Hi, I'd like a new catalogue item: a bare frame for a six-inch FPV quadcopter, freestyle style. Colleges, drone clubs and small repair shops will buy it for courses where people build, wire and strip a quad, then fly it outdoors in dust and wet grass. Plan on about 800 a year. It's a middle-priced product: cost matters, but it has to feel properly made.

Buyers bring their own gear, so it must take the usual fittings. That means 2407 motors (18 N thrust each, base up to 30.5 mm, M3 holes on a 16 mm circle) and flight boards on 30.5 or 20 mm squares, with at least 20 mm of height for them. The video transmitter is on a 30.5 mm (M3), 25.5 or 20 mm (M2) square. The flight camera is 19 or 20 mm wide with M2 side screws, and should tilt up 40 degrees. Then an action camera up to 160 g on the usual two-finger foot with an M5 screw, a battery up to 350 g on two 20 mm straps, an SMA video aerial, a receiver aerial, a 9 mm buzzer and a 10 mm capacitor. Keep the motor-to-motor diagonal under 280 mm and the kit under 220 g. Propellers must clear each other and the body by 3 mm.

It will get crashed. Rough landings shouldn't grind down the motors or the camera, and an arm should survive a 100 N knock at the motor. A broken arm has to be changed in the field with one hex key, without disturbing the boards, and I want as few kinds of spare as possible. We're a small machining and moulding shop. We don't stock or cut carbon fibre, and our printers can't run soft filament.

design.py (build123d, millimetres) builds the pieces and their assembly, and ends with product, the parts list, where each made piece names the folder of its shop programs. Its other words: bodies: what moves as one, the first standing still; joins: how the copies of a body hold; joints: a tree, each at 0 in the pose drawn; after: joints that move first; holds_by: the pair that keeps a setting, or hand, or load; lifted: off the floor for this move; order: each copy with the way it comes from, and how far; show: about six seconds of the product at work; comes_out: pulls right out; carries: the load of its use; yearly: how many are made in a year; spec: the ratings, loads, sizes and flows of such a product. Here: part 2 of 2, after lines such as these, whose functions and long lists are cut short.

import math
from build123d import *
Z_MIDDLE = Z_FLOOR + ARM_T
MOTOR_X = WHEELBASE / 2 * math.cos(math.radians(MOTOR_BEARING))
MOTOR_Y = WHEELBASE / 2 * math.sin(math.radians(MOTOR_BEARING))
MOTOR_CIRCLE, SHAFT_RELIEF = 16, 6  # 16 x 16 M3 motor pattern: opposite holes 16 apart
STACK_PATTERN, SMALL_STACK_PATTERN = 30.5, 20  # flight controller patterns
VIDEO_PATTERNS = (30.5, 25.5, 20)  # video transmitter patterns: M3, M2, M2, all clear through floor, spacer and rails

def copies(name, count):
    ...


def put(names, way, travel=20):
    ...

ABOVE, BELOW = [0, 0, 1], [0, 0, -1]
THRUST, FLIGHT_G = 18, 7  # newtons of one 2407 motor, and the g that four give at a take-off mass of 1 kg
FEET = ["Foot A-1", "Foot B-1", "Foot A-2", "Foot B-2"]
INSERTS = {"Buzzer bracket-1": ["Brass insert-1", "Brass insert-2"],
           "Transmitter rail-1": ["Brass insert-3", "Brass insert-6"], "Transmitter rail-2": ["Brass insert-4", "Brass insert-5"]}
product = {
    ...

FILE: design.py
    "order": [
        # The four long screws stand in the floor first: they pilot the arms, whose butting roots clock each other, and the middle plate.
        {"put": ["Bottom plate-1"]},
        put(copies("Standoff screw", 4), BELOW),
        *[step for k, foot in enumerate(FEET, 1) for step in
          ({"group": f"arm {k}", "steps": [{"put": [f"Arm-{k}"]}, put([foot], BELOW)]}, put([f"@arm {k}"], ABOVE))],
        {"group": "clamp", "steps": [{"put": ["Middle plate-1"]}, put(copies("Press nut", 8), ABOVE)]},
        put(["@clamp"], ABOVE),
        put(copies("Standoff", 4), ABOVE),
        put(copies("Arm screw", 4), BELOW),
        put(["Rail spacer-1"], ABOVE),
        *[step for k, rail in enumerate(copies("Transmitter rail", 2), 1) for step in
          ({"group": f"rail {k}", "steps": [{"put": [rail]}, put(INSERTS[rail], BELOW)]}, put([f"@rail {k}"], ABOVE))],
        put(copies("Rail screw", 4), BELOW),
        put(copies("Tail standoff", 2), ABOVE),
        put(["Floor screw-1", "Floor screw-2"], BELOW),
        put(["Aerial holder-1"], ABOVE, 40),
        {"group": "bracket", "steps": [{"put": ["Buzzer bracket-1"]}, put(INSERTS["Buzzer bracket-1"], ABOVE, 30)]},
        put(["@bracket"], ABOVE, 40),
        put(copies("Bracket screw", 2), BELOW),
        # Each cage plate is squared to the top plate by its two nose screws, so that it can't turn with its chin screw.
        *[{"group": f"{side} cage", "steps": [{"put": [f"{side} cage plate-1"]}, put([f"{side} camera insert-1"], [way, 0, 0])]} for side, way in (("Left", -1), ("Right", 1))],
        {"group": "roof", "steps": [{"put": ["Top plate-1"]}, put(["Action camera mount-1"], ABOVE), put(["@Left cage"], BELOW), put(["@Right cage"], BELOW),
                                    put(copies("Nose screw", 4), ABOVE)]},
        put(["@roof"], ABOVE, 60),
        put(copies("Top screw", 6), ABOVE),
        put(["Front guard-1"], BELOW),
        put(["Floor screw-3", "Floor screw-4"], BELOW),
        put(["Battery pad-1"], ABOVE),
    ],
    "carries": [{"on": ["Battery pad-1"], "newtons": 3.5 * FLIGHT_G}, {"on": ["Action camera mount-1"], "newtons": 1.6 * FLIGHT_G}],  # battery, action camera
    # The mass is the whole kit's; its two straps, spare pad and the screws for the builder's parts aren't drawn.
    "spec": {"grams": 195, "use": "vehicle, outdoor",
             "mates": [["Middle plate-1", f"holes {STACK_PATTERN}"], ["Middle plate-1", f"holes {SMALL_STACK_PATTERN}"], ["Arm-1", f"PCD {MOTOR_CIRCLE}"],
                       *[["Bottom plate-1", f"holes {pitch}"] for pitch in VIDEO_PATTERNS]],
             "loads": [{"on": "Arm-1", "newtons": THRUST, "way": ABOVE, "at": [MOTOR_X, MOTOR_Y, Z_MIDDLE]}]},
}
